Subject: Twin right-angle driven tool holder for BMT45 turrets

Our lathe customers run out of turret stations. We want a driven tool holder that carries two rotating tools side by side on one station, at right angles to the turret's drive, for drilling, tapping and light milling in steel. We expect to sell 240 a year. One tool cuts at a time. Both must turn the same way, at the programmed speed, up to the turret's 6,000 rpm.

The drive gives at most 20 N m and 4 kW; at least 16 N m must reach the cutting tool. Reckon with 1,500 N of feed and 1,000 N across at the nose. Tools are held in ER20 collets (DIN 6499), with run-out at the collet seat of 0.01 mm at most. For tapping, keep rotational play in the holder under 0.6 degrees.

The turret is fixed. It has a 45 H6 bore, 42 mm deep and 37 mm clear behind that; a 75 x 85 mm seat, long side along the tools; four M8 holes on a 58 mm square; and four 15 mm slots on the seat's centre lines. The driver is slotted for a tang 6 mm thick and 13 mm wide, ending 87 mm behind the face. Water-based coolant at 20 bar arrives 12 mm across and 32 mm toward the tools from the bore's centre. It must reach both tools and be aimable.

Neighbouring stations limit us to 125 mm of width, centred on the bore, and 165 mm along the tools with collets fitted. The tool axes may be 60 mm apart at most and 95 mm from the turret face. One person changes the holder, so 9 kg at most. It needs no greasing between overhauls, and a customer's tool room must be able to renew bearings and seals.

Works cost should stay under 1,500 euros, with no more than 5,000 euros of dedicated tooling. The maker is a small toolholder workshop. It cannot finish hardened gear teeth in house, and one fitter does the assembly.

---

## What one station has to carry

At 20 N m the 4 kW limit is reached at 4,000 / 20 = 200 rad/s, or 1,910 rpm. At 6,000 rpm only 6.4 N m is left. Either tool may take all the torque, so each branch of the drive is sized for 20 N m.

The cutting forces also tip the whole holder on its seat, and that load sizes the joint under the turret.

## One drive, two tools that turn alike

| Layout | At the limits | Result |
|---|---|---|
| Right-angle gears straight onto one spindle, a gear pair across to the other | The first spindle sits on the bore's centre. With caps 53.5 wide, the second reaches about 80 mm to one side; 62.5 is allowed. The pair also reverses the second tool. | Out |
| Layshaft in line between the spindles | Its 47 mm rear bearing and their 26 mm tail bearings need 36.5 mm between axes, so tools 73 mm apart; 60 is allowed. | Out |
| Layshaft between and above the spindles | Tools 54 mm apart, 85 mm from the face | Chosen |

Three equal spur gears, module 1.5 with 26 teeth, keep the ratio at 1:1 and turn both spindles the same way. Their centres are 39 mm apart, which puts the layshaft √(39² − 27²) = 28.1 mm above the spindles. The spindle gears clear each other by 54 − 42 = 12 mm. Tooth force is 20 / 0.0195 = 1,030 N. Root stress is 1,030 / (11 × 1.5 × 0.35) = 178 MPa. One gear design made three times also serves the cost aim.

The right angle is a pair of spiral bevel gears, module 2.5, 16 teeth. Force at their mean radius of 16.8 mm is 1,190 N. Root stress with shock is estimated at 490 MPa, still to be tested. Each gear key carries 20 / 0.0075 = 2,670 N over about 14 × 2.1 mm, or 90 MPa.

## Keeping the tools close to the turret

The input shaft's lower bearing pair sits partly inside the flange. Placed wholly below it, the pair would push the tool axes from 85 to 96.6 mm, over the limit.

The spur gears overhang behind the rear wall. An outboard bearing 16 mm wide would take the length from 149 mm, with collets gripping at their widest, to about 165 mm, which uses up the whole limit.

## Spindle noses in a narrow space

A pair of 25 x 52 bearings would carry more per bearing, but 26 + 16 = 42 mm exceeds the 39 mm between spindle and layshaft axes, so their seats would cut into the layshaft's front seat. I use three 25 x 42 x 9 angular contact bearings per nose: two in tandem take the feed, and the third stands back to back with them. A needle bearing at the tail floats, so heat does not load the set.

The collet bore stops 7 mm ahead of the bearings, which leaves the journal solid. The 1,000 N at 43 mm gives 30 MPa in its 24.5 mm relief groove. Tripled for the notch, that is 90 MPa; the steel endures some 400 in reversed bending.

## Hanging the body on the turret

Shank and body are separate. The shank can then be case-hardened and ground, while the body's seats are cut in steel that sees no later hardening. A 44.98 mm spigot centres them and four M5 screws clamp them.

The worst case about the flange's rear edge is 1,500 N × 75 mm + 1,000 N × 125 mm = 238 N m. The two far screws, 57 mm away, take 2.1 kN each; an M5 of class 8.8 clamps with about 6 kN. Four keys in the turret's slots take the twist. Under the flange, side load, feed and drive twist with 83 + 41 + 20 = 144 N m; the two dowels can take it at 80 MPa in shear.

The body narrows to a cross above its shoulders, which gives a spanner room at each M8 bolt. A plain block with bolt pockets would add about 1 kg and use up the whole 9 kg.

## Coolant outside, grease inside

A 4 mm passage runs from the turret port to both nozzles without entering the gear room. Each nozzle clamps a ball that tilts 8 degrees each way and takes the user's pipe.

At each nose a turning ring throws off chips, and a double-lip seal stands behind it. Lip speed is π × 0.03 × 100 = 9.4 m/s; low-friction PTFE lips keep the heat down.

## Pieces, materials and routes

A cast body would still need every seat machined and would spend tooling money on a pattern. At 240 a year I mill it from block.

| Pieces | Material | Route and what it asks |
|---|---|---|
| Housing, rear cover | 42CrMo4 | Milled, coated; round inside corners, seats masked |
| Shank | 16MnCr5 | Turned, milled, hardened, ground; wheel reliefs |
| Input shaft, layshaft, spindles | 16MnCr5 | Turned, keyways milled, hardened, ground; circlip grooves and the input shaft's thread kept soft, spindle threads ground outside |
| Spur gears | 16MnCr5 | Hobbed, hardened, flanks ground outside; free run-out |
| Bevel gears | 16MnCr5 | Cut on five axes, hardened, lapped in pairs outside |
| Locating keys | 16MnCr5 | Milled, hardened, ground |
| Bearing caps, ring nut, adjusting ring | 42CrMo4 | Turned, milled; parallel faces |
| Labyrinth rings | Stainless 420 | Turned |
| Spacer sleeve | C45 | Turned |
| Shims | C45 | Laser-cut, ground to gauged thickness |
| Gasket | NBR | Laser-cut from 0.5 mm sheet |
| Nozzles, balls | Brass C360 | Turned from bar |

Bought: bearings, seals, O-rings, lock nuts, collet nuts, gear keys, circlips, dowels, bolts, thread caps and screws.

## Assembly by one fitter

1. Plug the coolant gallery and press in the needle bearings.
2. Build each spindle on the bench with ring, sealed cap, three bearings and lock nut. Insert it from the front.
3. Insert the front shim and cup, then the layshaft with its bevel gear, then the rear cup. Set end play with the adjusting ring and lock it.
4. Build the input shaft into the shank and hang the mounting bolts in its flange. Lower the shank, rolling the bevels into mesh; fit dowels and screws.
5. Fit the spindles' gear keys, then the spur gears and circlips, from the rear. Grease, then close the cover.
6. Add locating keys, nozzles and collet nuts.

One ground shim places each bevel gear, so gear position and bearing play are set separately.

## Check against the brief

| Target | Verdict |
|---|---|
| 125 mm wide, centred | Met: 56.4 mm on the wider side |
| 165 mm along the tools | Met: 144 mm empty, 149 mm with collets gripping at their widest |
| Axes 60 mm apart, 95 mm from the face | Met: 54 and 85 mm |
| 9 kg | Met: 8.1 kg |
| Same speed and sense | Met: 16/16 and 26/26 teeth, one layshaft gear for both |
| 6,000 rpm | To be tested for heat |
| 16 N m at the tool | To be tested; 18 N m expected |
| 1,500 N and 1,000 N | To be tested; the spindle nose and flange screws hold by the sums above, and bearing life is a weak spot, below |
| Play under 0.6° | To be tested; teeth give 0.08/20 + 0.08/19.5 rad = 0.46°, key fits and layshaft end play must share the other 0.14°, 0.018 mm at the keys; their limits are to be worked out |
| Run-out 0.01 mm | To be tested; taper held within 0.005 of the journals |
| Turret and ER20 interfaces | Met: 45 h6 pilot, M8 on 58 mm, 15 mm keys, 6 × 13 mm tang to 87 mm; 8° taper, M25 × 1.5 |
| Coolant at 20 bar, aimable | Aiming missed as delivered: 8° drops the jet 14 mm in 100, and the tools lie 51 mm lower. Bent pipes must be supplied; leak test to come |
| No greasing; tool-room overhaul | Sealed, and comes apart from front, rear and top; interval to be tested |
| Cost and tooling | Not costed; the milled block, repeated gears and repeated spindles serve them, but outside shops' prices and our hours must be added up before release |

Weak spots still open:
- With both full cutting loads at once, the nose bearings are estimated at only 70 million turns, about 610 h at 1,910 rpm. The buyer must say if that spans an overhaul interval; if not, the set needs a higher load rating.
- Walls between layshaft and spindle seats come down to 2 mm, and to 1.5 mm at the tail seats' chamfers. Their give under load must be worked out; larger spur gears, which put the axes further apart, would thicken them.
- Gear flanks and ground threads depend on outside shops.

design.py (build123d, millimetres) builds the pieces and their assembly, and ends with product, the parts list, where each made piece names the folder of its shop programs. Its other words: bodies: what moves as one, the first standing still; joins: how the copies of a body hold; joints: a tree, each at 0 in the pose drawn; holds_by: the pair that keeps a setting, or hand, or load; flexible: thin and springy; stops: copies that meet at the end of a range; couples: gears, screws, belts and cables; order: each copy with the way it comes from, and how far; show: about six seconds of the product at work; stands: false if it is held, hung or bolted down; mounted: what a wall, door or bench holds; comes_out: pulls right out; hosted: borne by the machine named in part_of; part_of: the larger machine; yearly: how many are made in a year; spec: the ratings, loads, sizes and flows of such a product; lead: screwed in along its way; fills: oil, gas, sand, potting or vacuum in a vessel, not drawn; tolerances: datums, sizes and fits that matter, by piece. Part 1 of 2:

FILE: design.py
"""Twin-spindle right-angle driven tool holder for a BMT45 lathe turret, with two ER20 outputs."""
from math import acos, asin, atan, atan2, cos, degrees, log, pi, radians, sin, sqrt, tan

from build123d import *


# Housing and cover: the input axis is z, the spindles point to -y
HALF_WIDTH, KNEE_Z = 55, 38
SHOULDER_X, SHOULDER_Z = 48, 70
FRONT_Y, REAR_Y, NECK_Z = -45, 42, 101
LOBE_X, LOBE_Y, RELIEF_R, LOBE_CHAMFER = 21, 20.5, 9, 1.5  # the neck is a cross, relieved for a ring spanner on each bolt
BROW_Z, BROW_Y = 92, -42  # slope above the nozzles
COVER_T, COVER_Z, COVER_CHAMFER = 12, 89, 5
GASKET_T, GASKET_GAP = 0.5, 0.4  # free and squeezed
COVER_POCKET, COVER_SINK = 9.3, 5.5
COVER_SCREWS = [(-49, 6), (0, 8), (49, 6), (43, 60), (14, 80), (-14, 80), (-43, 60)]  # x, z
PLATE_SCREWS = [(y, z) for y in (-19, 19) for z in (8, 28)]  # for a rating plate
SPINDLE_X, SPINDLE_Z = 27, 26
SIDES = (-SPINDLE_X, SPINDLE_X)
TAPPED = {2.5: (4.7, 5.4), 4: (8.5, 10.5), 5: (9, 11.5)}  # thread: its depth, and that of the drilled hole
CLEAR = {4: (4.5, 7.5), 5: (5.5, 9.5)}  # thread: clearance hole, counterbore

# Gear train, 1:1
MODULE, TEETH, GEAR_W, PRESSURE = 1.5, 26, 11, radians(20)
GEAR_HUB_D, GEAR_HUB_L, GEAR_RECESS = 24, 5, (25, 2)  # the circlip lies in the recess
BACKLASH = 0.08  # as finished after hardening: the spur gears are ground, the bevel gears lapped as a pair
BEVEL_MODULE, BEVEL_TEETH, BEVEL_FACE, SPIRAL = 2.5, 16, 9, radians(35)
BEVEL_ADDENDUM, BEVEL_DEDENDUM, CROWNING = 2.1, 2.8, 0.015
HUB_FRONT, BEVEL_BACK, HUB_END = 17, 22.5, 34.5  # from the apex of the pitch cones
GEAR_BORE, GEAR_SEAT = 15, 14.99
KEY_W, KEY_DEPTH, KEYWAY_TO, KEYWAY_R = 5, 3, 9.8, 1.6  # DIN 6885, 5 x 5
KEY_L = 14  # square-ended, and all of it in the hub; the layshaft's key is twice as long
CLIP_D, CLIP_W, TAIL_Y = 14.3, 1.1, 50.8  # DIN 471 groove, and the shafts' ends
GEAR_L = GEAR_HUB_L + GEAR_W
CLIP_Y = HUB_END + GEAR_L - GEAR_RECESS[1]
LAY_Z = SPINDLE_Z + sqrt((MODULE * TEETH) ** 2 - SPINDLE_X**2)
RELIEF_W, RELIEF_DEPTH = 1.5, 0.25  # run-out of the grinding wheel at a shoulder

# Bearings and seals: bore, outside, width
NOSE_BEARING, TAIL_BEARING, NOSE_SEAL = (25, 42, 9), (18, 26, 16), (30, 40, 7)  # 71905, NK 18/16
INPUT_BEARING, TOP_BEARING, TOP_SEAL = (15, 35, 11), (17, 30, 7), (20, 30, 7)  # 7202 B, 6903
LAY_FRONT_BEARING, LAY_REAR_BEARING = (12, 32, 10.75, 10, 9), (30, 47, 12, 12, 9)  # taper rollers 30201 and 32906, with the widths of cone and cup
NEEDLE_D, ROLLER_LEAN = 2, 12
LAY_JOURNAL, HUB_D = 12.015, 30.015  # m5: the layshaft's cones are pressed on
INPUT_SHIM, LAY_SHIM, SHIM_T = (15.2, 20), (27, 31.7), 2  # each is ground to the gauged thickness that places its bevel gear
SPINDLE_LOCK, INPUT_LOCK = (25, 38, 12), (12, 22, 8)  # lock nuts M25 x 1.5 and M12 x 1
ADJUSTER_D, ADJUSTER_BORE, ADJUSTER_H, ADJUSTER_SLOT = 48, 40, 4, (4, 1.5)  # M48 x 1: it sets the layshaft to 0.04 of end play, cold

# Seats in the housing
SET_FRONT = -40  # three bearings at each nose: two in tandem take the feed, the third stands back to back with them
SET_BACK = SET_FRONT + 3 * NOSE_BEARING[2]
LOCK_ROOM_D, LOCK_ROOM_Y = 39, 2
BODY_D, BODY_END, BODY_ROOM_D = 22, 14, 23.5  # the spindle between lock nut and tail bearing
TAIL_SEAT, TAIL_BEARING_Y = 25.98, 17  # 26 N6: the ring is pressed in, against a shoulder
SEAT_LEAD, SPIGOT_LEAD = 0.5, 1  # chamfers that let the bearings and O-rings in
ADJUSTER_Y = BEVEL_BACK + LAY_REAR_BEARING[2]
ADJUSTER_THREAD = ADJUSTER_H + 1.5
ROOM_Y = ADJUSTER_Y + ADJUSTER_H  # floor of the spur gears' room
ROOM_R, ROOM_LAY_R, ROOM_MIDDLE, ROOM_MIDDLE_Z = 22.5, 24.2, (72, 43, 9.5), 40
BEVEL_ROOM_D, BEVEL_ROOM_Z, LAY_ROOM_D, LAY_ROOM_Y = 44, 61, 45, 10
LAY_SHOULDER_Y, LAY_LEAD_Y, REAR_SEAT_Y = -19, -12, 21
LAY_LEAD_D = LAY_FRONT_BEARING[1] + 2 * SEAT_LEAD
LAY_FLOOR_Y = LAY_SHOULDER_Y - LAY_FRONT_BEARING[2] - SHIM_T
LOCK_SCREW, LOCK_SCREW_SINK = (0, 36), 15  # its brass tip locks the adjusting ring, and the compound seals its thread

# Shank, BMT45: z = 0 is the face that seats on the turret
FLANGE_X, FLANGE_Y, FLANGE_T, FLANGE_CHAMFER = 75, 85, 10, 5.5
FACE_Z = NECK_Z + FLANGE_T
APEX = LAY_Z - FACE_Z
PILOT_D, PILOT_L, STEP_D, STEP_TOP, FLANGE_RELIEF = 45, 40, 35, 59, 3.15
GROOVE_D, GROOVE_W, GROOVE_Z = 40.2, 3.8, 32.7  # for an O-ring 40 x 3
SPIGOT_D, SPIGOT_END, SPIGOT_SEAT_L = 44.98, -27, 18
SPIGOT_GROOVE_D, SPIGOT_GROOVE_W, SPIGOT_GROOVE_Z = 41, 3.15, -16.5  # for an O-ring 41 x 2.5
BOLT_SQUARE, BOLT_HOLE, BOLT_L, BOLT_DROP = 58, 9, 25, 4  # as delivered, the bolts hang by their thread caps
BOLTS = [(i * BOLT_SQUARE / 2, j * BOLT_SQUARE / 2) for i in (-1, 1) for j in (-1, 1)]
FLANGE_SCREWS, FLANGE_SINK = [(i * 31, j * 15) for i in (-1, 1) for j in (-1, 1)], 5.3
DOWELS, DOWEL_D, DOWEL_MOUTH, DOWEL_DEPTH = [(-15, -28), (15, 28)], 6, 9, 10
DOWEL_TIGHT, DOWEL_SLOT = 5.99, (6.4, 6.02)  # in the flange the dowels have radial slots: the spigot centres, they only aim
LUG_W, LUG_H, LUG_T, LUG_LEAD, LUG_SCREW_Z, LUG_SINK = 15, 15, 7, 1.2, 5.5, 9  # the locating keys
LUG_Z = LUG_SCREW_Z + 0.2 - FLANGE_T  # their screws hold them clear of the housing
NOTCH_W, LUG_TAPPED = 15.01, (6.5, 8.5)
NOTCH_R, LUG_CORNER = 0.4, 0.5  # round corners in the notches, and chamfers on the keys to clear them
LUGS = [(0, FLANGE_X / 2), (90, FLANGE_Y / 2), (180, FLANGE_X / 2), (270, FLANGE_Y / 2)]  # bearing, reach
INPUT_PAIR_Z = APEX + HUB_END + SHIM_T
INPUT_PAIR_TOP = INPUT_PAIR_Z + 2 * INPUT_BEARING[2]
TOP_BEARING_Z, TOP_SEAL_Z = 43, 51.5
RING_NUT_D, RING_NUT_BORE, RING_NUT_H, RING_NUT_SLOT = 38, 32, 6, (4, 2)  # M38 x 1
SLEEVE_BORE, SLEEVE_D, SLEEVE_END, SHANK_CLEAR = 17.1, 26, (21, 3), 27  # the shank's bore guides the sleeve until the shaft is in

# Input shaft
COLLAR_D, COLLAR_Z, COLLAR_TOP = 27, 60, 77
TANG_T, TANG_D, TANG_TOP = 6, 13, 87  # flat drive, as DIN 1809
TANG_ROOT_T, TANG_ROOT_D, TANG_ROOT_Z = 7.5, 14, 80.5
TANG_FILLET, TANG_LEAD, TANG_LEAD_ANGLE = 1, 1, 30  # the lead-in turns the train into line with the turret's slot
TANG_ANGLE = 36
LAY_TURN = 180 / BEVEL_TEETH - TANG_ANGLE  # the turns that bring the gears into mesh
MESH = [2 * degrees(atan2(LAY_Z - SPINDLE_Z, x)) - LAY_TURN - 540 / TEETH for x in SIDES]

# Coolant: the passage is walled off from the greased gear room, and the port and spigot O-rings both lie between them
PORT, PORT_D, PORT_SEAT = (12, -32), 4, (7.7, 1.2)  # the seats grip their O-rings 5 x 1.5 by the rim
NOZZLES, NOZZLE_Z, NOZZLE_ANGLES = (-10, 10), 77, (25, 0)
GALLERY_L, PLUG_TAPPED, PLUG_SINK = 36, (7.5, 10), 1
NOZZLE_D, NOZZLE_BORE, NOZZLE_L, NOZZLE_AF, NOZZLE_HEX = 13, 10, 13, 14, (0.5, 4.3)  # the hexagon stands off the face, so that the ball is clamped
NOZZLE_THREAD, NOZZLE_TIP, SOCKET_DEPTH, SEAT_D = 12, -7, 9.5, 6.5  # M12 x 1
BALL_D, BALL_L, THROAT_D, FLARE_D, JET_TILT = 8, 6.6, 5.4, 6.8, 8  # a 4 mm pipe in the ball clears throat and spout at this tilt
BALL_DEPTH = SOCKET_DEPTH + SEAT_D / 2 - BALL_D / sqrt(2)

# Spindle noses, ER20 (DIN 6499)
ER_D, ER_ANGLE, ER_THREAD, ER_PITCH, ER_THREAD_L = 20, 8, 25, 1.5, 13.5
TOOL_BORE, TOOL_DEPTH = 13.2, 36
NOSE_Y, DISC_Y, RING_Y, RING_BACK_Y = -83, -67, -62, -52.5
DISC_D, SLOT_W, SLOT_R = 42, 5.5, 13.5  # four slots for a hook spanner
RING_D, RING_BORE, RING_SEAT, RING_LAP = 49, 32, 32.04, (1, 3)  # it laps over the disc and over the cap's nose
CAP_W, CAP_H, CAP_D, CAP_T, CAP_SQUARE, CAP_SINK = 53.5, 52, 68, 6.8, 41, 4.2
CAP_GAP = 0.02  # the spigot is ground to the gauged depth of the bearings; the screws close this gap, and the cap seats
CAP_NOSE_D, CAP_NOSE_L, CAP_BORE, CAP_SPIGOT, CAP_GROOVE = 44, 2.9, 36, 41.97, (39.6, 2)
CAP_SCREWS = [(i * CAP_SQUARE / 2, j * CAP_SQUARE / 2) for i in (-1, 1) for j in (-1, 1)]
NUT_D, NUT_L, NUT_AF, NUT_HEX_L, NUT_FACE, NUT_MOUTH = 34, 21.5, 30, 12, 27.5, 15.5
LIP_FRONT, LIP_BACK, LIP_D, LIP_OFFSET = 5.6, 6.6, 20.85, 0.8  # the off-centre lip draws the collet, and lets it go when it is tilted
NUT_ANGLES = (25, 52)


# Turned sections: corners (diameter, z) or (diameter, z, chamfer)
def along(y):
    """A place in the housing as the spindle's own z, which runs forward from its nose."""
    return NOSE_Y - y


RING_WEB = RING_Y + RING_LAP[0], RING_BACK_Y - RING_LAP[1]
LOCK_END = SET_BACK + SPINDLE_LOCK[2] + 1
SPINDLE_NOSE = [(ER_THREAD, 0, 1), (ER_THREAD, along(DISC_Y)), (DISC_D, along(DISC_Y), 0.8)]
SPINDLE_TAIL = [(GEAR_SEAT, along(TAIL_Y), 0.3), (GEAR_SEAT, along(HUB_END)),
                (TAIL_BEARING[0], along(HUB_END), 0.5), (TAIL_BEARING[0], along(BODY_END + 2)), (BODY_D, along(BODY_END)), (BODY_D, along(LOCK_END)),
                (NOSE_BEARING[0], along(LOCK_END), 1), (NOSE_BEARING[0], along(SET_FRONT)),
                (NOSE_SEAL[0], along(SET_FRONT), 0.6), (NOSE_SEAL[0], along(RING_WEB[1])),
                (RING_SEAT, along(RING_WEB[1]), 0.4), (RING_SEAT, along(RING_WEB[0])), (DISC_D, along(RING_WEB[0]), 0.3)]
TAPER_L = (ER_D - TOOL_BORE) / 2 / tan(radians(ER_ANGLE))
SPINDLE_BORE = [(ER_D, 0), (TOOL_BORE, -TAPER_L), (TOOL_BORE, -TOOL_DEPTH)]
NOSE_RELIEF = (22.8, along(DISC_Y), -ER_THREAD_L)  # grooves: diameter, from, to
SPINDLE_GROOVES = [(22.8, along(SET_BACK + 1.5), along(SET_BACK - 1)),
                   (CLIP_D, along(CLIP_Y + CLIP_W), along(CLIP_Y)),
                   *[(d - 2 * RELIEF_DEPTH, along(y + RELIEF_W), along(y)) for d, y in ((GEAR_BORE, HUB_END), (NOSE_BEARING[0], SET_FRONT))]]
SPINDLE_KEYWAY = along(TAIL_Y), along(CLIP_Y - KEY_L)  # open at the end: the key goes in once the spindle is through its tail bearing

INPUT_END = APEX + HUB_FRONT - INPUT_LOCK[2]
INPUT_LAND = TOP_BEARING_Z + TOP_BEARING[2]
INPUT_STEP = APEX + HUB_FRONT + 0.5  # it lies inside the gear, clear of the lock nut
INPUT_JOURNALS = [(GEAR_SEAT, INPUT_PAIR_Z - 1), (INPUT_BEARING[0], INPUT_PAIR_Z), (INPUT_BEARING[0], INPUT_PAIR_TOP + 2),
                  (TOP_BEARING[0], INPUT_PAIR_TOP + 5), (TOP_BEARING[0], INPUT_LAND)]  # the cones lead into bearings and sleeve
INPUT_LOWER = [(INPUT_LOCK[0], INPUT_END, 0.7), (INPUT_LOCK[0], INPUT_STEP), (GEAR_SEAT, INPUT_STEP, 0.3), *INPUT_JOURNALS,
               (TOP_SEAL[0], INPUT_LAND, 0.5), (TOP_SEAL[0], COLLAR_Z), (COLLAR_D, COLLAR_Z, 0.3)]
INPUT_UPPER = [(TANG_D, TANG_TOP, 0.5), (TANG_D, TANG_ROOT_Z), (TANG_ROOT_D, TANG_ROOT_Z), (TANG_ROOT_D, COLLAR_TOP), (COLLAR_D, COLLAR_TOP, 0.4)]
INPUT_GROOVES = [(10.4, INPUT_STEP - RELIEF_W, INPUT_STEP), (TOP_BEARING[0] - 2 * RELIEF_DEPTH, INPUT_LAND - RELIEF_W, INPUT_LAND)]
INPUT_KEYWAY = APEX + HUB_END - KEY_L, APEX + HUB_END
SLEEVE_L = TOP_BEARING_Z - INPUT_PAIR_TOP
SLEEVE_TOP = [(SLEEVE_END[0], SLEEVE_L, 0.3), (SLEEVE_END[0], SLEEVE_L - SLEEVE_END[1]), (SLEEVE_D, SLEEVE_L - SLEEVE_END[1], 0.5)]
SLEEVE_NECK = (SLEEVE_END[0], 0, SLEEVE_END[1])

LAY_COLLAR_D, LAY_COLLAR_Y, LAY_WAIST = 19, 13, 16
LAY_FRONT = [(LAY_JOURNAL, LAY_SHOULDER_Y - LAY_FRONT_BEARING[3], 0.5), (LAY_JOURNAL, LAY_SHOULDER_Y),
             (LAY_WAIST, LAY_SHOULDER_Y, 0.2), (LAY_WAIST, LAY_COLLAR_Y), (LAY_COLLAR_D, LAY_COLLAR_Y, 0.5)]
LAY_REAR = [(GEAR_SEAT, TAIL_Y, 0.3), (GEAR_SEAT, HUB_FRONT), (LAY_COLLAR_D, HUB_FRONT, 0.3)]
LAY_FRONT_RELIEF = (LAY_FRONT_BEARING[0] - 2 * RELIEF_DEPTH, LAY_SHOULDER_Y - RELIEF_W, LAY_SHOULDER_Y)
LAY_GROOVES = [(CLIP_D, CLIP_Y, CLIP_Y + CLIP_W), (GEAR_BORE - 2 * RELIEF_DEPTH, HUB_FRONT, HUB_FRONT + RELIEF_W)]
LAY_KEYWAY = CLIP_Y - 2 * KEY_L, TAIL_Y

GEAR_HUB = [(GEAR_HUB_D, 0, 0.3), (GEAR_HUB_D, GEAR_HUB_L)]

SHANK_UPPER = [(STEP_D, STEP_TOP, 0.8), (STEP_D, PILOT_L), (PILOT_D, PILOT_L, 1.5), (PILOT_D, 0)]
SHANK_LOWER = [(SPIGOT_D, SPIGOT_END, 1), (SPIGOT_D, -FLANGE_T)]
SHANK_BORE = [(RING_NUT_D, SPIGOT_END), (RING_NUT_D, INPUT_PAIR_Z + 0.5), (INPUT_BEARING[1], INPUT_PAIR_Z + 0.5, 0.3),
              (INPUT_BEARING[1], INPUT_PAIR_TOP), (SHANK_CLEAR, INPUT_PAIR_TOP), (SHANK_CLEAR, TOP_BEARING_Z - 0.5)]
SHANK_MOUTH = [(TOP_BEARING[1], STEP_TOP, 0.5), (TOP_BEARING[1], TOP_BEARING_Z - 0.5)]
UPPER_GROOVES = [(GROOVE_D, GROOVE_Z - GROOVE_W / 2, GROOVE_Z + GROOVE_W / 2), (PILOT_D - 2 * RELIEF_DEPTH, 0, FLANGE_RELIEF),
                 (STEP_D - 2 * RELIEF_DEPTH, PILOT_L, PILOT_L + RELIEF_W)]
LOWER_GROOVES = [(SPIGOT_GROOVE_D, SPIGOT_GROOVE_Z - SPIGOT_GROOVE_W / 2, SPIGOT_GROOVE_Z + SPIGOT_GROOVE_W / 2),
                 (PILOT_D - 2 * RELIEF_DEPTH, -FLANGE_T - FLANGE_RELIEF, -FLANGE_T)]
THREAD_RELIEF = (RING_NUT_D + 0.4, INPUT_PAIR_Z - 1.5, INPUT_PAIR_Z + 0.5)

CAP_TOP, CAP_END = CAP_T + CAP_NOSE_L, FRONT_Y - CAP_GAP - SET_FRONT
CAP_FRONT = [(CAP_NOSE_D, CAP_TOP, 0.3), (CAP_NOSE_D, CAP_T), (CAP_D, CAP_T, 0.3)]
CAP_BACK = [(CAP_SPIGOT, CAP_END, 0.3), (CAP_SPIGOT, 0), (CAP_D, 0)]
CAP_INSIDE = [(NOSE_SEAL[1], CAP_TOP, 0.5), (NOSE_SEAL[1], CAP_TOP - NOSE_SEAL[2] - 0.3), (CAP_BORE, CAP_TOP - NOSE_SEAL[2] - 0.3), (CAP_BORE, CAP_END)]
CAP_RING_GROOVE = (CAP_GROOVE[0], -1.2 - CAP_GROOVE[1], -1.2)

RING_L = RING_BACK_Y - RING_Y
RING_OUTSIDE = [(RING_D, 0, 0.3), (RING_D, RING_L, 1)]
RING_FRONT = [(DISC_D + 1, RING_L), (DISC_D + 1, RING_L - RING_LAP[0]), (RING_BORE, RING_L - RING_LAP[0], 0.6)]
RING_BACK = [(CAP_NOSE_D + 1, 0), (CAP_NOSE_D + 1, RING_LAP[1]), (RING_BORE, RING_LAP[1], 0.3)]

SEAT_Z, LIP_ROOM = 0.8 - LIP_FRONT, LIP_D + 2 * LIP_OFFSET + 0.2
NUT_OUTSIDE = [(NUT_D, -NUT_L, 1), (NUT_D, -3), (NUT_FACE, 0)]
NUT_SEAT = [(NUT_MOUTH, 0), (NUT_MOUTH, -0.5), (NUT_MOUTH - 2 * (SEAT_Z + 0.5) * tan(radians(30)), SEAT_Z), (LIP_ROOM, SEAT_Z), (LIP_ROOM, -LIP_FRONT)]
NUT_RELIEF = (ER_THREAD + 0.4, -LIP_BACK - 2.5, -LIP_BACK)

NOZZLE_APEX = BALL_D / sqrt(2) - BALL_DEPTH
NOZZLE_SEAT = [(BALL_D + 0.2, NOZZLE_TIP), (BALL_D + 0.2, NOZZLE_APEX - BALL_D / 2 - 0.1), (THROAT_D, NOZZLE_APEX - THROAT_D / 2)]
NOZZLE_MOUTH = [(NOZZLE_BORE, NOZZLE_L, 0.3), (NOZZLE_BORE, 2.5), (FLARE_D, 1.5), (FLARE_D, -2.3), (THROAT_D, -2.7)]
NOZZLE_FRONT = [(NOZZLE_D, NOZZLE_L, 0.3), (NOZZLE_D, NOZZLE_HEX[1]), (NOZZLE_AF, NOZZLE_HEX[1]), (NOZZLE_AF + 2.4, NOZZLE_HEX[1] - 0.7)]
NOZZLE_BACK = [(NOZZLE_THREAD, NOZZLE_TIP, 0.6), (NOZZLE_THREAD, NOZZLE_HEX[0]), (NOZZLE_AF + 2.4, NOZZLE_HEX[0])]
NOZZLE_RELIEF = (10.6, NOZZLE_HEX[0] - 1.5, NOZZLE_HEX[0])

CONE = BEVEL_MODULE * BEVEL_TEETH / sqrt(2)  # cone distance of a mitre pair
TIP_CONE, ROOT_CONE = pi / 4 + atan(BEVEL_ADDENDUM / CONE), pi / 4 - atan(BEVEL_DEDENDUM / CONE)
TOE, HEEL = (CONE - BEVEL_FACE) * sqrt(2), CONE * sqrt(2)  # where the front and back cones meet the axis
TOE_TIP, HEEL_TIP = [(2 * k / (1 + 1 / tan(TIP_CONE)), k / (1 + tan(TIP_CONE))) for k in (TOE, HEEL)]
BEVEL_REAR = [(HUB_D, HUB_END, 0.4), (HUB_D, BEVEL_BACK), (2 * (HEEL - BEVEL_BACK), BEVEL_BACK), HEEL_TIP]
BEVEL_DISH = [TOE_TIP, (2 * (TOE - HUB_FRONT), HUB_FRONT), (GEAR_BORE, HUB_FRONT)]
HUB_RELIEF = (LAY_REAR_BEARING[0] - 2 * RELIEF_DEPTH, BEVEL_BACK, BEVEL_BACK + RELIEF_W)

UP, DOWN = (Align.CENTER, Align.CENTER, Align.MIN), (Align.CENTER, Align.CENTER, Align.MAX)


def chamfered(corners):
    """The points (radius, z) of a turned section, with its chamfers worked in."""
    points = [Vector(c[0] / 2, c[1]) for c in corners]
    result = []
    for k, (corner, p) in enumerate(zip(corners, points)):
        ends = (points[k - 1], points[(k + 1) % len(points)])
        result += [p + (q - p).normalized() * corner[2] for q in ends] if len(corner) > 2 else [p]
    return [(p.X, p.Y) for p in result]


def turned(*corners, mode=Mode.ADD):
    """Revolves a section about z."""
    with BuildSketch(Plane.XZ) as section:
        Polygon(*chamfered(corners), align=None)
    revolve(section.sketch, Axis.Z, mode=mode)


def grooves(*sizes):
    for d, low, high in sizes:
        turned((d, low), (d + 8, low), (d + 8, high), (d, high), mode=Mode.SUBTRACT)


def bore(d, depth):
    Cylinder(d / 2, depth, align=DOWN, mode=Mode.SUBTRACT)


def lead_in(d, size):
    Cone(d / 2, d / 2 + size, size, align=DOWN, mode=Mode.SUBTRACT)


def tapped(d, depths=None):
    """A blind thread above its core hole."""
    thread, hole = depths or TAPPED[d]
    bore(d, thread)
    bore({2.5: 2.05, 4: 3.3, 5: 4.2}[d], hole)


def keyway(low, high):
    """Its flanks run straight between the two heights."""
    with BuildSketch(Plane.YZ.offset(GEAR_BORE / 2 - KEY_DEPTH)) as slot:
        with Locations((0, (low + high) / 2)):
            RectangleRounded(KEY_W, high - low + 2 * KEYWAY_R, KEYWAY_R)
    extrude(slot.sketch, KEY_W + 2, mode=Mode.SUBTRACT)


def hub_keyway():
    Box(KEYWAY_TO, KEY_W, 100, align=(Align.MIN, Align.CENTER, Align.CENTER), mode=Mode.SUBTRACT)


def forward(x, y, z, turn=0):
    """A place whose z points out of the front face."""
    return Location((x, y, z), (90, 0, turn))


def rearward(x, y, z, turn=0):
    return Location((x, y, z), (-90, 0, turn))


def outline(top):
    """Housing and cover from the front: sloped shoulders and a raised middle."""
    half = [(HALF_WIDTH, 0), (HALF_WIDTH, KNEE_Z), (SHOULDER_X, SHOULDER_Z), (LOBE_X, SHOULDER_Z), (LOBE_X, top)]
    with BuildSketch() as sketch:
        Polygon(*half, *[(-x, z) for x, z in reversed(half)], align=None)
    return sketch.sketch


def gear_room():
    """The room for the spur gears and their grease"""
    with BuildSketch() as room:
        with Locations(*[(x, SPINDLE_Z) for x in SIDES]):
            Circle(ROOM_R)
        with Locations((0, LAY_Z)):
            Circle(ROOM_LAY_R)
        with Locations((0, ROOM_MIDDLE_Z)):
            RectangleRounded(*ROOM_MIDDLE)
    return room.sketch


def neck():
    with BuildSketch() as cross:
        Rectangle(FLANGE_X, 2 * LOBE_Y)
        chamfer(cross.vertices(), LOBE_CHAMFER)
        with Locations((0, (FRONT_Y + REAR_Y) / 2)):
            Rectangle(2 * LOBE_X, REAR_Y - FRONT_Y)
        fillet(cross.vertices().filter_by(lambda v: abs(abs(v.X) - LOBE_X) + abs(abs(v.Y) - LOBE_Y) < 0.01), RELIEF_R)
    return cross.sketch


def make_housing():
    with BuildPart() as housing:
        with BuildSketch(Plane.XZ.offset(-REAR_Y)):
            add(outline(NECK_Z))
        extrude(amount=REAR_Y - FRONT_Y)
        with BuildSketch(Plane.XY.offset(SHOULDER_Z)):
            add(neck())
        extrude(amount=NECK_Z - SHOULDER_Z)
        with BuildSketch(Plane.YZ):
            Polygon((FRONT_Y, BROW_Z), (BROW_Y, NECK_Z), (FRONT_Y, NECK_Z), align=None)
        extrude(amount=LOBE_X, both=True, mode=Mode.SUBTRACT)
        with BuildSketch(Plane.XZ.offset(-REAR_Y)):
            add(gear_room())
        extrude(amount=REAR_Y - ROOM_Y, mode=Mode.SUBTRACT)
        with Locations(*[forward(x, FRONT_Y, SPINDLE_Z) for x in SIDES]):  # spindle seats
            for d, y in (NOSE_BEARING[1], SET_BACK), (LOCK_ROOM_D, LOCK_ROOM_Y), (BODY_ROOM_D, REAR_Y):
                bore(d, y - FRONT_Y)
            lead_in(NOSE_BEARING[1], SEAT_LEAD)
            with Locations(*CAP_SCREWS):
                tapped(4)
        with Locations(*[rearward(x, ROOM_Y, SPINDLE_Z) for x in SIDES]):
            bore(TAIL_SEAT, ROOM_Y - TAIL_BEARING_Y)
            lead_in(TAIL_SEAT, SEAT_LEAD)
        with Locations(rearward(0, ROOM_Y, LAY_Z)):  # layshaft seats
            bore(ADJUSTER_D, ADJUSTER_THREAD)
            for d, y in (LAY_REAR_BEARING[1], REAR_SEAT_Y), (LAY_ROOM_D, LAY_ROOM_Y), (LAY_LEAD_D, LAY_LEAD_Y), (LAY_FRONT_BEARING[1], LAY_FLOOR_Y):
                bore(d, ROOM_Y - y)
            with Locations((0, 0, LAY_LEAD_Y - ROOM_Y)):
                lead_in(LAY_FRONT_BEARING[1], SEAT_LEAD)
        with Locations(*[rearward(x, REAR_Y, z) for x, z in COVER_SCREWS]):
            tapped(4)
        with Locations((0, 0, NECK_Z)):  # seat of the shank
            bore(PILOT_D, SPIGOT_SEAT_L)
            lead_in(PILOT_D, SPIGOT_LEAD)
            bore(BEVEL_ROOM_D, NECK_Z - BEVEL_ROOM_Z)
            with Locations(*BOLTS):
                bore(2 * RELIEF_R, NECK_Z - SHOULDER_Z)
            with Locations(*FLANGE_SCREWS):
                tapped(5)
            with Locations(*DOWELS):
                bore(DOWEL_TIGHT, DOWEL_DEPTH)
            with Locations(LOCK_SCREW):
                bore(CLEAR[4][0], LOCK_SCREW_SINK)
                bore(4, NECK_Z - LAY_Z)
            with Locations(PORT):
                bore(*PORT_SEAT)
                bore(PORT_D, NECK_Z - NOZZLE_Z)
        with Locations(Location((-LOBE_X, PORT[1], NOZZLE_Z), (0, -90, 0))):  # plugged coolant gallery
            bore(PORT_D, GALLERY_L)
            tapped(5, PLUG_TAPPED)
        with Locations(*[forward(x, FRONT_Y, NOZZLE_Z) for x in NOZZLES]):
            bore(NOZZLE_THREAD, SOCKET_DEPTH - 1.5)
            bore(NOZZLE_THREAD - 1, SOCKET_DEPTH)
            with Locations((0, 0, -SOCKET_DEPTH)):
                CounterSinkHole(PORT_D / 2, SEAT_D / 2, PORT[1] + 1 - FRONT_Y - SOCKET_DEPTH, 90)
        with Locations(*[Location((HALF_WIDTH, y, z), (0, 90, 0)) for y, z in PLATE_SCREWS]):
            tapped(2.5)
    return housing.part


def make_rear_cover():
    """z = 0 is the outer face, +z points to the housing."""
    with BuildPart() as cover:
        extrude(outline(COVER_Z), COVER_T)
        chamfer(cover.edges().group_by(Axis.Y)[-1].sort_by(Axis.Z)[0], COVER_CHAMFER)
        with BuildSketch(Plane.XY.offset(COVER_T)):
            add(gear_room())
        extrude(amount=-COVER_POCKET, mode=Mode.SUBTRACT)
        with Locations(*[Location((x, y, 0), (180, 0, 0)) for x, y in COVER_SCREWS]):
            bore(CLEAR[4][0], COVER_T)
            bore(CLEAR[4][1], COVER_SINK)
    return cover.part


def make_gasket():
    with BuildPart() as gasket:
        with BuildSketch():
            add(outline(COVER_Z))
            add(gear_room(), mode=Mode.SUBTRACT)
            with Locations(*COVER_SCREWS):
                Circle(CLEAR[4][0] / 2, mode=Mode.SUBTRACT)
        extrude(amount=GASKET_T)
    return gasket.part


def flange():
    with BuildSketch() as plate:
        Rectangle(FLANGE_X, FLANGE_Y)
        chamfer(plate.vertices(), FLANGE_CHAMFER)
        for angle, reach in LUGS:
            with PolarLocations(reach, 1, angle):
                RectangleRounded(2 * LUG_T, NOTCH_W, NOTCH_R, mode=Mode.SUBTRACT)
        for x, y in DOWELS:
            with Locations((x, y)):
                SlotOverall(*DOWEL_SLOT, rotation=degrees(atan2(y, x)), mode=Mode.SUBTRACT)
    return plate.sketch


def make_shank():
    with BuildPart() as shank:
        turned(*SHANK_UPPER, *SHANK_LOWER[::-1], *SHANK_BORE, *SHANK_MOUTH[::-1])
        grooves(*UPPER_GROOVES, *LOWER_GROOVES)
        with BuildSketch():
            add(flange())
            Circle(GROOVE_D / 2, mode=Mode.SUBTRACT)
        extrude(amount=-FLANGE_T)
        with Locations((0, 0, THREAD_RELIEF[2])):
            bore(THREAD_RELIEF[0], THREAD_RELIEF[2] - THREAD_RELIEF[1])
        with Locations(*BOLTS):
            bore(BOLT_HOLE, FLANGE_T)
        with Locations(*FLANGE_SCREWS):
            bore(CLEAR[5][0], FLANGE_T)
            bore(CLEAR[5][1], FLANGE_SINK)
        with Locations(*DOWELS):
            Cone(0, DOWEL_MOUTH / 2, DOWEL_MOUTH / 2, align=DOWN, mode=Mode.SUBTRACT)
        with Locations(PORT):
            bore(PORT_D, FLANGE_T)
            bore(*PORT_SEAT)
        with Locations(*[Rot(0, 0, angle) * Location((reach - LUG_T, 0, LUG_Z), (0, 90, 0)) for angle, reach in LUGS]):
            tapped(4, LUG_TAPPED)
    return shank.part


def make_locating_key():
    """z = 0 is the outer face, the origin on the screw."""
    with BuildPart() as key:
        with BuildSketch() as face:
            with Locations((0, LUG_H / 2 - LUG_SCREW_Z)):
                Rectangle(LUG_W, LUG_H)
            chamfer(face.vertices().group_by(Axis.Y)[-1], LUG_LEAD)
        extrude(amount=-LUG_T)
        with BuildSketch(Plane.XZ):  # clear of the notch's round corners
            with Locations((-LUG_W / 2, -LUG_T), (LUG_W / 2, -LUG_T)):
                RegularPolygon(LUG_CORNER, 4)
        extrude(amount=LUG_H, both=True, mode=Mode.SUBTRACT)
        CounterSinkHole(CLEAR[4][0] / 2, LUG_SINK / 2, LUG_T, 90)
    return key.part


def make_input_shaft():
    with BuildPart() as shaft:
        turned((0, INPUT_END), *INPUT_LOWER, *INPUT_UPPER[::-1], (0, TANG_TOP))
        grooves(*INPUT_GROOVES)
        keyway(*INPUT_KEYWAY)
        with BuildSketch(Plane.XZ):
            for t, z in (TANG_ROOT_T, COLLAR_TOP), (TANG_T, TANG_ROOT_Z):
                with Locations((t / 2, z)):
                    RectangleRounded(TANG_D, TANG_D, TANG_FILLET, align=Align.MIN)
            ramp = TANG_LEAD / tan(radians(TANG_LEAD_ANGLE))
            Polygon((TANG_T / 2, TANG_TOP - ramp), (TANG_T / 2, TANG_TOP), (TANG_T / 2 - TANG_LEAD, TANG_TOP), align=None)
            mirror(about=Plane.YZ)
        extrude(amount=TANG_D, both=True, mode=Mode.SUBTRACT)
    return shaft.part


def make_sleeve():
    with BuildPart() as sleeve:
        turned((SLEEVE_BORE, 0), (SLEEVE_D, 0), *SLEEVE_TOP[::-1], (SLEEVE_BORE, SLEEVE_L, 0.5))
        grooves(SLEEVE_NECK)
    return sleeve.part


def make_ring_nut(d, hole, height, slot):
    """The ring nut in the shank and the layshaft's adjusting ring; z = 0 bears on the bearing"""
    with BuildPart() as nut:
        turned((hole, 0), (d, 0, 0.6), (d, height, 0.6), (hole, height))
        with Locations((0, 0, height)), PolarLocations(d / 2, 4):
            Box(10, *slot, align=DOWN, mode=Mode.SUBTRACT)
    return nut.part


def make_ring(d, od, width):
    """A shim, or a plain bearing ring"""
    with BuildPart() as ring:
        Cylinder(od / 2, width, align=UP)
        Hole(d / 2)
    return ring.part


def make_bevel_gear(hand):
    """Spiral mitre gear with its apex at the origin; hand is 1 for right, -1 for left"""
    base = asin(sin(pi / 4) * cos(atan(tan(PRESSURE) / cos(SPIRAL))))

    def involute(cone):
        return acos(cos(cone) / cos(base)) / sin(base) - acos(tan(base) / tan(cone))

    def point(z, cone, side):
        distance, middle = z / cos(cone), CONE - BEVEL_FACE / 2
        play = BACKLASH / 4 + CROWNING * (2 * (distance - middle) / BEVEL_FACE) ** 2
        half = pi / 2 / BEVEL_TEETH + play / (BEVEL_MODULE * BEVEL_TEETH / 2) + involute(max(cone, base)) - involute(pi / 4)
        angle = side * half + hand * tan(SPIRAL) * sqrt(2) * log(distance / middle)
        return z * tan(cone) * cos(angle), z * tan(cone) * sin(angle)

    flank = [pi / 4 + (TIP_CONE - pi / 4) * k for k in (-1.05, -0.6, 0, 0.6, 1.3)]
    with BuildPart() as gap:
        for z in [12 + 1.5 * k for k in range(8)]:
            with BuildSketch(Plane.XY.offset(z)):
                with BuildLine():
                    left, right = [Spline(*[point(z, cone, side) for cone in flank]) for side in (1, -1)]
                    ThreePointArc(left @ 0, point(z, ROOT_CONE, 0), right @ 0)
                    Line(left @ 1, right @ 1)
                make_face()
        loft()
    with BuildPart() as gear:
        turned(*BEVEL_REAR, *BEVEL_DISH, (GEAR_BORE, HUB_END, 0.3))
        grooves(HUB_RELIEF)
        hub_keyway()
        with PolarLocations(0, BEVEL_TEETH):
            add(gap.part, mode=Mode.SUBTRACT)
    return gear.part


def make_spur_gear():
    pitch = MODULE * TEETH / 2
    base, root, tip = pitch * cos(PRESSURE), pitch - 1.25 * MODULE, pitch + MODULE

    def point(r, side):
        roll = acos(min(base / r, 1))
        half = pi / 2 / TEETH - BACKLASH / 4 / pitch + tan(PRESSURE) - PRESSURE - tan(roll) + roll
        return r * cos(half), side * r * sin(half)

    with BuildSketch() as tooth:
        with BuildLine():
            left, right = [Spline(*[point(base + (tip - base) * k, side) for k in (0, 0.1, 0.3, 0.6, 1)]) for side in (1, -1)]
            ThreePointArc(left @ 1, (tip, 0), right @ 1)
            Polyline(left @ 0, point(root - 1, 1), point(root - 1, -1), right @ 0)
        make_face()
    with BuildPart() as gear:
        turned((0, 0), *GEAR_HUB, (0, GEAR_HUB_L))
        with BuildSketch(Plane.XY.offset(GEAR_HUB_L)):
            Circle(root)
            with PolarLocations(0, TEETH):
                add(tooth.sketch)
        extrude(amount=GEAR_W)
        with Locations((0, 0, GEAR_L)):
            bore(GEAR_BORE, GEAR_L)
            bore(*GEAR_RECESS)
        hub_keyway()
    return gear.part


def make_layshaft():
    with BuildPart() as shaft:
        turned((0, LAY_FRONT[0][1]), *LAY_FRONT, *LAY_REAR[::-1], (0, TAIL_Y))
        grooves(LAY_FRONT_RELIEF, *LAY_GROOVES)
        keyway(*LAY_KEYWAY)
    return shaft.part


def make_spindle():
    with BuildPart() as spindle:
        turned((0, -TOOL_DEPTH), *SPINDLE_BORE[::-1], *SPINDLE_NOSE, *SPINDLE_TAIL[::-1], (0, along(TAIL_Y)))
        grooves(NOSE_RELIEF, *SPINDLE_GROOVES)
        keyway(*SPINDLE_KEYWAY)
        with BuildSketch(Plane.XY.offset(along(DISC_Y))):
            with PolarLocations(SLOT_R + 10, 4):
                SlotOverall(20, SLOT_W)
        extrude(amount=DISC_Y - RING_Y, mode=Mode.SUBTRACT)
    return spindle.part


def make_labyrinth_ring():
    with BuildPart() as ring:
        turned(*RING_OUTSIDE, *RING_FRONT, *RING_BACK[::-1])
    return ring.part


def make_bearing_cap():
    with BuildPart() as cap:
        turned(*CAP_FRONT, *CAP_BACK[::-1], *CAP_INSIDE[::-1])
        grooves(CAP_RING_GROOVE)
        Box(CAP_W, CAP_H, 4 * CAP_T, mode=Mode.INTERSECT)
        with Locations(*[(x, y, CAP_T) for x, y in CAP_SCREWS]):
            bore(CLEAR[4][0], CAP_T)
            bore(CLEAR[4][1], CAP_SINK)
    return cap.part


def make_nozzle():
    with BuildPart() as nozzle:
        turned(*NOZZLE_FRONT, *NOZZLE_BACK[::-1], *NOZZLE_SEAT, *NOZZLE_MOUTH[::-1])
        grooves(NOZZLE_RELIEF)
        with BuildSketch():
            RegularPolygon(NOZZLE_AF / 2, 6, major_radius=False)
        extrude(amount=NOZZLE_L, both=True, mode=Mode.INTERSECT)
    return nozzle.part


def make_nozzle_ball():
    """It takes the user's copper pipe, which is soldered in and bent toward the cutter"""
    with BuildPart() as ball:
        Sphere(BALL_D / 2)
        Cylinder(BALL_D, BALL_L, mode=Mode.INTERSECT)
        Hole(PORT_D / 2)
    return ball.part


# Bought parts: catalogue sizes outside, plain inside; O-rings are drawn unsqueezed
def make_collet_nut():
    """ER20 nut; z = 0 is its front. It is delivered empty: the collet goes with the user's cutter."""
    with BuildPart() as nut:
        turned(*NUT_OUTSIDE, *NUT_SEAT, (0, -LIP_FRONT), (0, -LIP_BACK), (NUT_RELIEF[0], -LIP_BACK), NUT_RELIEF[:2], (ER_THREAD, NUT_RELIEF[1]), (ER_THREAD, -NUT_L))
        with Locations((LIP_OFFSET, 0, -LIP_FRONT)):
            bore(LIP_D, LIP_BACK - LIP_FRONT)
        with BuildSketch():
            Circle(NUT_D)
            RegularPolygon(NUT_AF / 2, 6, major_radius=False, mode=Mode.SUBTRACT)
        extrude(amount=-NUT_HEX_L, mode=Mode.SUBTRACT)
    return nut.part


def make_outer_ring(d, od, width):
    """Angular contact bearing: its back, the high shoulder, lies on z = 0."""
    mean, ball = (d + od) / 2, 0.29 * (od - d)
    with BuildPart() as ring:
        turned((mean + 0.4 * ball, 0), (od, 0, 0.3), (od, width, 0.3), (mean + 1.04 * ball, width), (mean + 1.04 * ball, 0.5 * width - 0.52 * ball), (mean + 0.4 * ball, 0.5 * width - 0.52 * ball))
    return ring.part


def make_inner_ring(d, od, width):
    mean, ball = (d + od) / 2, 0.29 * (od - d)
    with BuildPart() as ring:
        turned((d, 0, 0.3), (mean - 0.6 * ball, 0), (mean - 0.6 * ball, width), (d, width, 0.3))
        with Locations((0, 0, width / 2)), PolarLocations(mean / 2, int(2.6 * mean / ball)):
            Sphere(ball / 2)
    return ring.part


def raceway(d, od, width, z, side):
    """The corner of a taper roller bearing's section at z: side is 1 on the cup, -1 on the cone."""
    return (d + od) / 2 + (2 * z - width) * tan(radians(ROLLER_LEAN)) + side * 0.23 * (od - d) / cos(radians(ROLLER_LEAN)) + 0.06, z


def make_cup(d, od, width, cone_w, cup_w):
    """Taper roller bearing: the cup's back lies on z = 0, the cone's on z = width."""
    with BuildPart() as cup:
        turned(raceway(d, od, width, 0, 1), (od, 0, 0.4), (od, cup_w, 0.2), raceway(d, od, width, cup_w, 1))
    return cup.part


def make_cone(d, od, width, cone_w, cup_w):
    roller, (rib, z) = 0.23 * (od - d), raceway(d, od, width, 0.85 * width, -1)
    with BuildPart() as cone:
        turned((d, width - cone_w), raceway(d, od, width, width - cone_w, -1), (rib, z), (rib + roller / 2, z), (rib + roller / 2, width), (d, width, 0.4))
        with PolarLocations((d + od) / 4, int(1.3 * (d + od) / roller)), Locations(Location((0, 0, width / 2), (0, ROLLER_LEAN, 0))):
            Cylinder(roller / 2, 0.58 * cone_w)
    return cone.part


def make_needle_ring(d, od, width):
    race, rib = d + 2 * NEEDLE_D, d + 0.4 * NEEDLE_D  # the ribs keep the cage in
    with BuildPart() as ring:
        turned((rib, 0), (od, 0, 0.3), (od, width, 0.3), (rib, width), (rib, width - 2), (race, width - 2), (race, 2), (rib, 2))
    return ring.part


def make_needles(d, od, width):
    middle = (d + NEEDLE_D) / 2
    with BuildPart() as needles:
        with Locations((0, 0, width / 2)):
            Cylinder(middle + 0.25 * NEEDLE_D, width - 4.2)  # the cage
            Cylinder(middle - 0.2 * NEEDLE_D, width, mode=Mode.SUBTRACT)
            with PolarLocations(middle, 24):
                Cylinder(NEEDLE_D / 2 - 0.01, width - 5.4)
    return needles.part


def make_lip_seal(d, od, width):
    """The air side lies on z = 0."""
    with BuildPart() as seal:
        turned((d + 3, 0), (od, 0, 0.4), (od, width, 0.4), (od - 2.6, width), (od - 2.6, 2), (d + 4.2, 2), (d + 4.2, width - 0.4), (d + 3.2, width - 0.4), (d, 0.72 * width), (d + 3, 2))
    return seal.part


def make_double_lip_seal(d, od, width):
    """The outer lip keeps coolant out, the inner one keeps the grease in."""
    half = [(od, 0, 0.4), (od - 4, 0), (od - 4, width / 2 - 0.8), (d + 3.5, width / 2 - 0.8), (d + 1.2, 0.6), (d, 0.6), (d, 1.2)]
    with BuildPart() as seal:
        turned(*half, (d + 2.5, width / 2), *[(c[0], width - c[1], *c[2:]) for c in half[::-1]])
    return seal.part


def make_lock_nut(d, od, width):
    with BuildPart() as nut:
        turned((d, 0), (od, 0, 2.5), (od, width), (d, width))
        with PolarLocations(od / 2, 3, 60):
            Box(4, od / 8, 2 * width, mode=Mode.SUBTRACT)
        with Locations(*[Rot(0, 0, 120 * k) * Location((od / 2, 0, 0.58 * width), (0, 90, 0)) for k in range(3)]):
            bore(width / 2, 1)  # radial locking screws
    return nut.part


def make_key(length):
    with BuildPart() as key:
        Box(length, KEY_W, KEY_W, align=UP)
        chamfer(key.edges().filter_by(Axis.X), 0.3)
    return key.part


def make_circlip():
    with BuildPart() as clip:
        with BuildSketch():
            with Locations((0.45, 0)):
                Circle(CLIP_D / 2 + 1.75)
            with Locations((-8.3, 0)):
                RectangleRounded(4.4, 10, 1.5)
            Circle(CLIP_D / 2, mode=Mode.SUBTRACT)
            Rectangle(12, 3.3, align=(Align.MAX, Align.CENTER), mode=Mode.SUBTRACT)
            with Locations((-8.4, -3.3), (-8.4, 3.3)):
                Circle(0.85, mode=Mode.SUBTRACT)
        extrude(amount=1)
    return clip.part


def make_dowel():
    with BuildPart() as dowel:
        turned((0, 0), (DOWEL_D, 0, 0.6), (DOWEL_D, 16, 0.6), (0, 16))
    return dowel.part


def make_o_ring(d, cord):
    with BuildPart() as ring:
        Torus((d + cord) / 2, cord / 2)
    return ring.part


def make_screw(head, key, top, depth):
    """A socket screw from its half section."""
    with BuildPart() as screw:
        turned((0, top), *head, (0, head[-1][1]))
        with BuildSketch(Plane.XY.offset(top)):
            RegularPolygon(key / 2, 6, major_radius=False)
        extrude(amount=-depth, mode=Mode.SUBTRACT)
    return screw.part


def make_cap_screw(d, length, head, key):
    return make_screw([(head, d, d / 10), (head, 0), (d, 0), (d, -length, d / 8)], key, d, 0.55 * d)


def make_mounting_bolt():
    """M8; a ring spanner takes it from the side, under the flange."""
    with BuildPart() as bolt:
        turned((0, 2), (12.5, 2, 0.4), (12.5, 0), (8, 0), (8, -BOLT_L, 0.8), (0, -BOLT_L))
        with BuildSketch():
            RegularPolygon(5, 6, major_radius=False)
        extrude(amount=7.5)
    return bolt.part


def make_thread_cap():
    with BuildPart() as cap:
        turned((7.5, 0), (9.3, 0), (9, 13), (1, 16), (0, 16), (0, 14.5), (7.5, 12))
        fillet(cap.edges().filter_by(GeomType.CIRCLE).group_by(Axis.Z)[2], 1.5)
    return cap.part


if __name__ == "__main__":
    input_axis = Location((0, 0, FACE_Z), (0, 0, TANG_ANGLE))
    lay_axis = rearward(0, 0, LAY_Z, LAY_TURN)
    spindle_axes = [rearward(x, 0, SPINDLE_Z, turn) for x, turn in zip(SIDES, MESH)]
    caps = [forward(x, FRONT_Y - CAP_GAP, SPINDLE_Z) for x in SIDES]
    lugs = [Rot(0, 0, angle) * Location((reach, 0, FACE_Z + LUG_Z), (0, 90, 90)) for angle, reach in LUGS]
    nozzles = [forward(x, FRONT_Y, NOZZLE_Z, turn) for x, turn in zip(NOZZLES, NOZZLE_ANGLES)]
    cover_y = REAR_Y + GASKET_GAP + COVER_T

    def at(z, flip=False):
        return Location((0, 0, z), (180 * flip, 0, 0))

    def keyed(z):
        return Location((GEAR_BORE / 2 - KEY_DEPTH, 0, z), (0, 90, 0))

    nose_sets = [axis * at(SET_FRONT + k * NOSE_BEARING[2], flip) for axis in spindle_axes for k, flip in ((1, True), (2, True), (2, False))]
    input_pair = [input_axis * at(INPUT_PAIR_Z + INPUT_BEARING[2], flip) for flip in (True, False)]
    spindle, spur_gear, cap, ring, nut = make_spindle(), make_spur_gear(), make_bearing_cap(), make_labyrinth_ring(), make_collet_nut()
    lug, nozzle, ball, key, clip = make_locating_key(), make_nozzle(), make_nozzle_ball(), make_key(KEY_L), make_circlip()
    m4, m4_long, m5, bolt = make_cap_screw(4, 10, 7, 3), make_cap_screw(4, 12, 7, 3), make_cap_screw(5, 12, 8.5, 4), make_mounting_bolt()
    sunk_screw = make_screw([(8.96, 0), (4, -2.48), (4, -12, 0.4)], 2.5, 0, 2)
    lock_screw = make_screw([(4, 6, 0.4), (4, 0.9, 0.4), (1.9, 0.9), (1.9, 0)], 2, 6, 2.5)
    button_screw = make_screw([(1.9, 1.4), (3.6, 1), (4.7, 0.3), (4.7, 0), (2.5, 0), (2.5, -4, 0.3)], 1.5, 1.4, 1)
    assembly = Compound(children=[
        Location() * make_housing(),  # Housing-1
        forward(0, cover_y, 0) * make_rear_cover(),  # Rear cover-1
        forward(0, REAR_Y + (GASKET_GAP + GASKET_T) / 2, 0) * make_gasket(),  # Gasket-1
        *[rearward(x, cover_y - COVER_SINK, z) * m4_long for x, z in COVER_SCREWS],  # Cover screw, thread lock
        Pos(0, 0, FACE_Z) * make_shank(),  # Shank-1
        *[Pos(x, y, FACE_Z - FLANGE_SINK) * m5 for x, y in FLANGE_SCREWS],  # Flange screw, thread lock
        *[Pos(x, y, NECK_Z - 8) * make_dowel() for x, y in DOWELS],  # Dowel
        Pos(0, 0, FACE_Z + GROOVE_Z) * make_o_ring(40, 3),  # Shank O-ring-1
        Pos(0, 0, FACE_Z + SPIGOT_GROOVE_Z) * make_o_ring(41, 2.5),  # Spigot O-ring-1
        *[Pos(*PORT, z - PORT_SEAT[1] + 0.75) * make_o_ring(5, 1.5) for z in (FACE_Z, NECK_Z)],  # Port O-ring
        *[place * lug for place in lugs],  # Locating key
        *[place * sunk_screw for place in lugs],  # Key screw, thread lock
        *[Location((x, y, NECK_Z - BOLT_DROP), (180, 0, 0)) * bolt for x, y in BOLTS],  # Mounting bolt
        *[Pos(x, y, FACE_Z) * make_thread_cap() for x, y in BOLTS],  # Thread cap
        input_axis * make_input_shaft(),  # Input shaft-1
        input_axis * at(TOP_SEAL_Z + TOP_SEAL[2], True) * make_lip_seal(*TOP_SEAL),  # Input seal-1
        input_axis * at(TOP_BEARING_Z) * make_ring(21.7, *TOP_BEARING[1:]),  # Top bearing outer ring-1
        input_axis * at(TOP_BEARING_Z) * make_ring(TOP_BEARING[0], 21.2, TOP_BEARING[2]),  # Top bearing inner ring-1
        input_axis * at(INPUT_PAIR_TOP) * make_sleeve(),  # Spacer sleeve-1

        *[place * make_outer_ring(*INPUT_BEARING) for place in input_pair],  # Input bearing outer ring
        *[place * make_inner_ring(*INPUT_BEARING) for place in input_pair],  # Input bearing inner ring
        input_axis * at(INPUT_PAIR_Z, True) * make_ring_nut(RING_NUT_D, RING_NUT_BORE, RING_NUT_H, RING_NUT_SLOT),  # Ring nut-1
        input_axis * at(APEX + HUB_END) * make_ring(*INPUT_SHIM, SHIM_T),  # Input shim-1
        input_axis * at(APEX) * make_bevel_gear(-1),  # Input bevel gear-1
        input_axis * at(APEX + HUB_FRONT, True) * make_lock_nut(*INPUT_LOCK),  # Input lock nut-1
        *[place * key for place in (*[axis * keyed(CLIP_Y - KEY_L / 2) for axis in spindle_axes], input_axis * keyed(sum(INPUT_KEYWAY) / 2))],  # Gear key
        lay_axis * make_layshaft(),  # Layshaft-1
        lay_axis * keyed(CLIP_Y - KEY_L) * make_key(2 * KEY_L),  # Layshaft key-1
        lay_axis * make_bevel_gear(1),  # Layshaft bevel gear-1
        lay_axis * at(LAY_FLOOR_Y) * make_ring(*LAY_SHIM, SHIM_T),  # Layshaft shim-1
        lay_axis * at(LAY_FLOOR_Y + SHIM_T) * make_cup(*LAY_FRONT_BEARING),  # Front bearing outer ring-1
        lay_axis * at(LAY_FLOOR_Y + SHIM_T) * make_cone(*LAY_FRONT_BEARING),  # Front bearing inner ring-1
        lay_axis * at(ADJUSTER_Y, True) * make_cup(*LAY_REAR_BEARING),  # Rear bearing outer ring-1
        lay_axis * at(ADJUSTER_Y, True) * make_cone(*LAY_REAR_BEARING),  # Rear bearing inner ring-1
        rearward(0, ADJUSTER_Y, LAY_Z, 45) * make_ring_nut(ADJUSTER_D, ADJUSTER_BORE, ADJUSTER_H, ADJUSTER_SLOT),  # Adjusting ring-1
        Pos(*LOCK_SCREW, LAY_Z + ADJUSTER_D / 2) * lock_screw,  # Ring lock screw, thread lock-1
        *[axis * at(HUB_END) * spur_gear for axis in (*spindle_axes, lay_axis)],  # Spur gear
        *[axis * at(CLIP_Y) * clip for axis in (*spindle_axes, lay_axis)],  # Circlip
        *[axis * at(NOSE_Y, True) * spindle for axis in spindle_axes],  # Spindle
        *[axis * at(RING_BACK_Y, True) * ring for axis in spindle_axes],  # Labyrinth ring
        *[place * cap for place in caps],  # Bearing cap
        *[place * Pos(x, y, CAP_T - CAP_SINK) * m4 for place in caps for x, y in CAP_SCREWS],  # Cap screw, thread lock
        *[place * at(sum(CAP_RING_GROOVE[1:]) / 2) * make_o_ring(39, 1.5) for place in caps],  # Cap O-ring
        *[place * at(CAP_TOP - 0.3, True) * make_double_lip_seal(*NOSE_SEAL) for place in caps],  # Spindle seal
        *[place * make_outer_ring(*NOSE_BEARING) for place in nose_sets],  # Nose bearing outer ring
        *[place * make_inner_ring(*NOSE_BEARING) for place in nose_sets],  # Nose bearing inner ring
        *[axis * at(SET_BACK) * make_lock_nut(*SPINDLE_LOCK) for axis in spindle_axes],  # Spindle lock nut
        *[axis * at(TAIL_BEARING_Y) * make_needle_ring(*TAIL_BEARING) for axis in spindle_axes],  # Tail bearing outer ring
        *[axis * at(TAIL_BEARING_Y) * make_needles(*TAIL_BEARING) for axis in spindle_axes],  # Tail bearing needles
        *[forward(x, NOSE_Y - LIP_BACK, SPINDLE_Z, turn) * nut for x, turn in zip(SIDES, NUT_ANGLES)],  # Collet nut
        *[place * nozzle for place in nozzles],  # Nozzle
        *[place * at(-BALL_DEPTH) * ball for place in nozzles],  # Nozzle ball
        Location((PLUG_SINK - LOBE_X, PORT[1], NOZZLE_Z), (0, -90, 0)) * make_screw([(5, 0), (5, -5, 0.6)], 2.5, 0, 2),  # Gallery plug, thread lock-1
        *[Location((HALF_WIDTH, y, z), (0, 90, 0)) * button_screw for y, z in PLATE_SCREWS],  # Plate screw
    ])


def copies(name, *numbers):
    return [f"{name}-{n}" for n in numbers]


def made(folder, material, finish, *threads):
    return {"folder": folder, "material": material, "finish": finish, "threads": list(threads)}


def thread(male, d, pitch, start, end):
    """start and end are points, or heights on the piece's z axis."""
    start, end = [p if isinstance(p, tuple) else (0, 0, p) for p in (start, end)]
    return {"male": male, "d": d, "pitch": pitch, "from": start, "to": end}


def bought(name, finish, material="bearing steel 100Cr6", *threads):
    return {"bought": name, "finish": finish, "material": material, **({"threads": list(threads)} if threads else {})}


def bearing(name, sold_as):
    return {f"{name} {ring} ring": bought(sold_as, "ground steel") for ring in ("outer", "inner")}


def put(names, way, travel=30):
    return {"put": [names] if isinstance(names, str) else names, "from": way, "travel": travel}


def rings(name, n):
    return [f"{name} outer ring-{n}", f"{name} inner ring-{n}"]
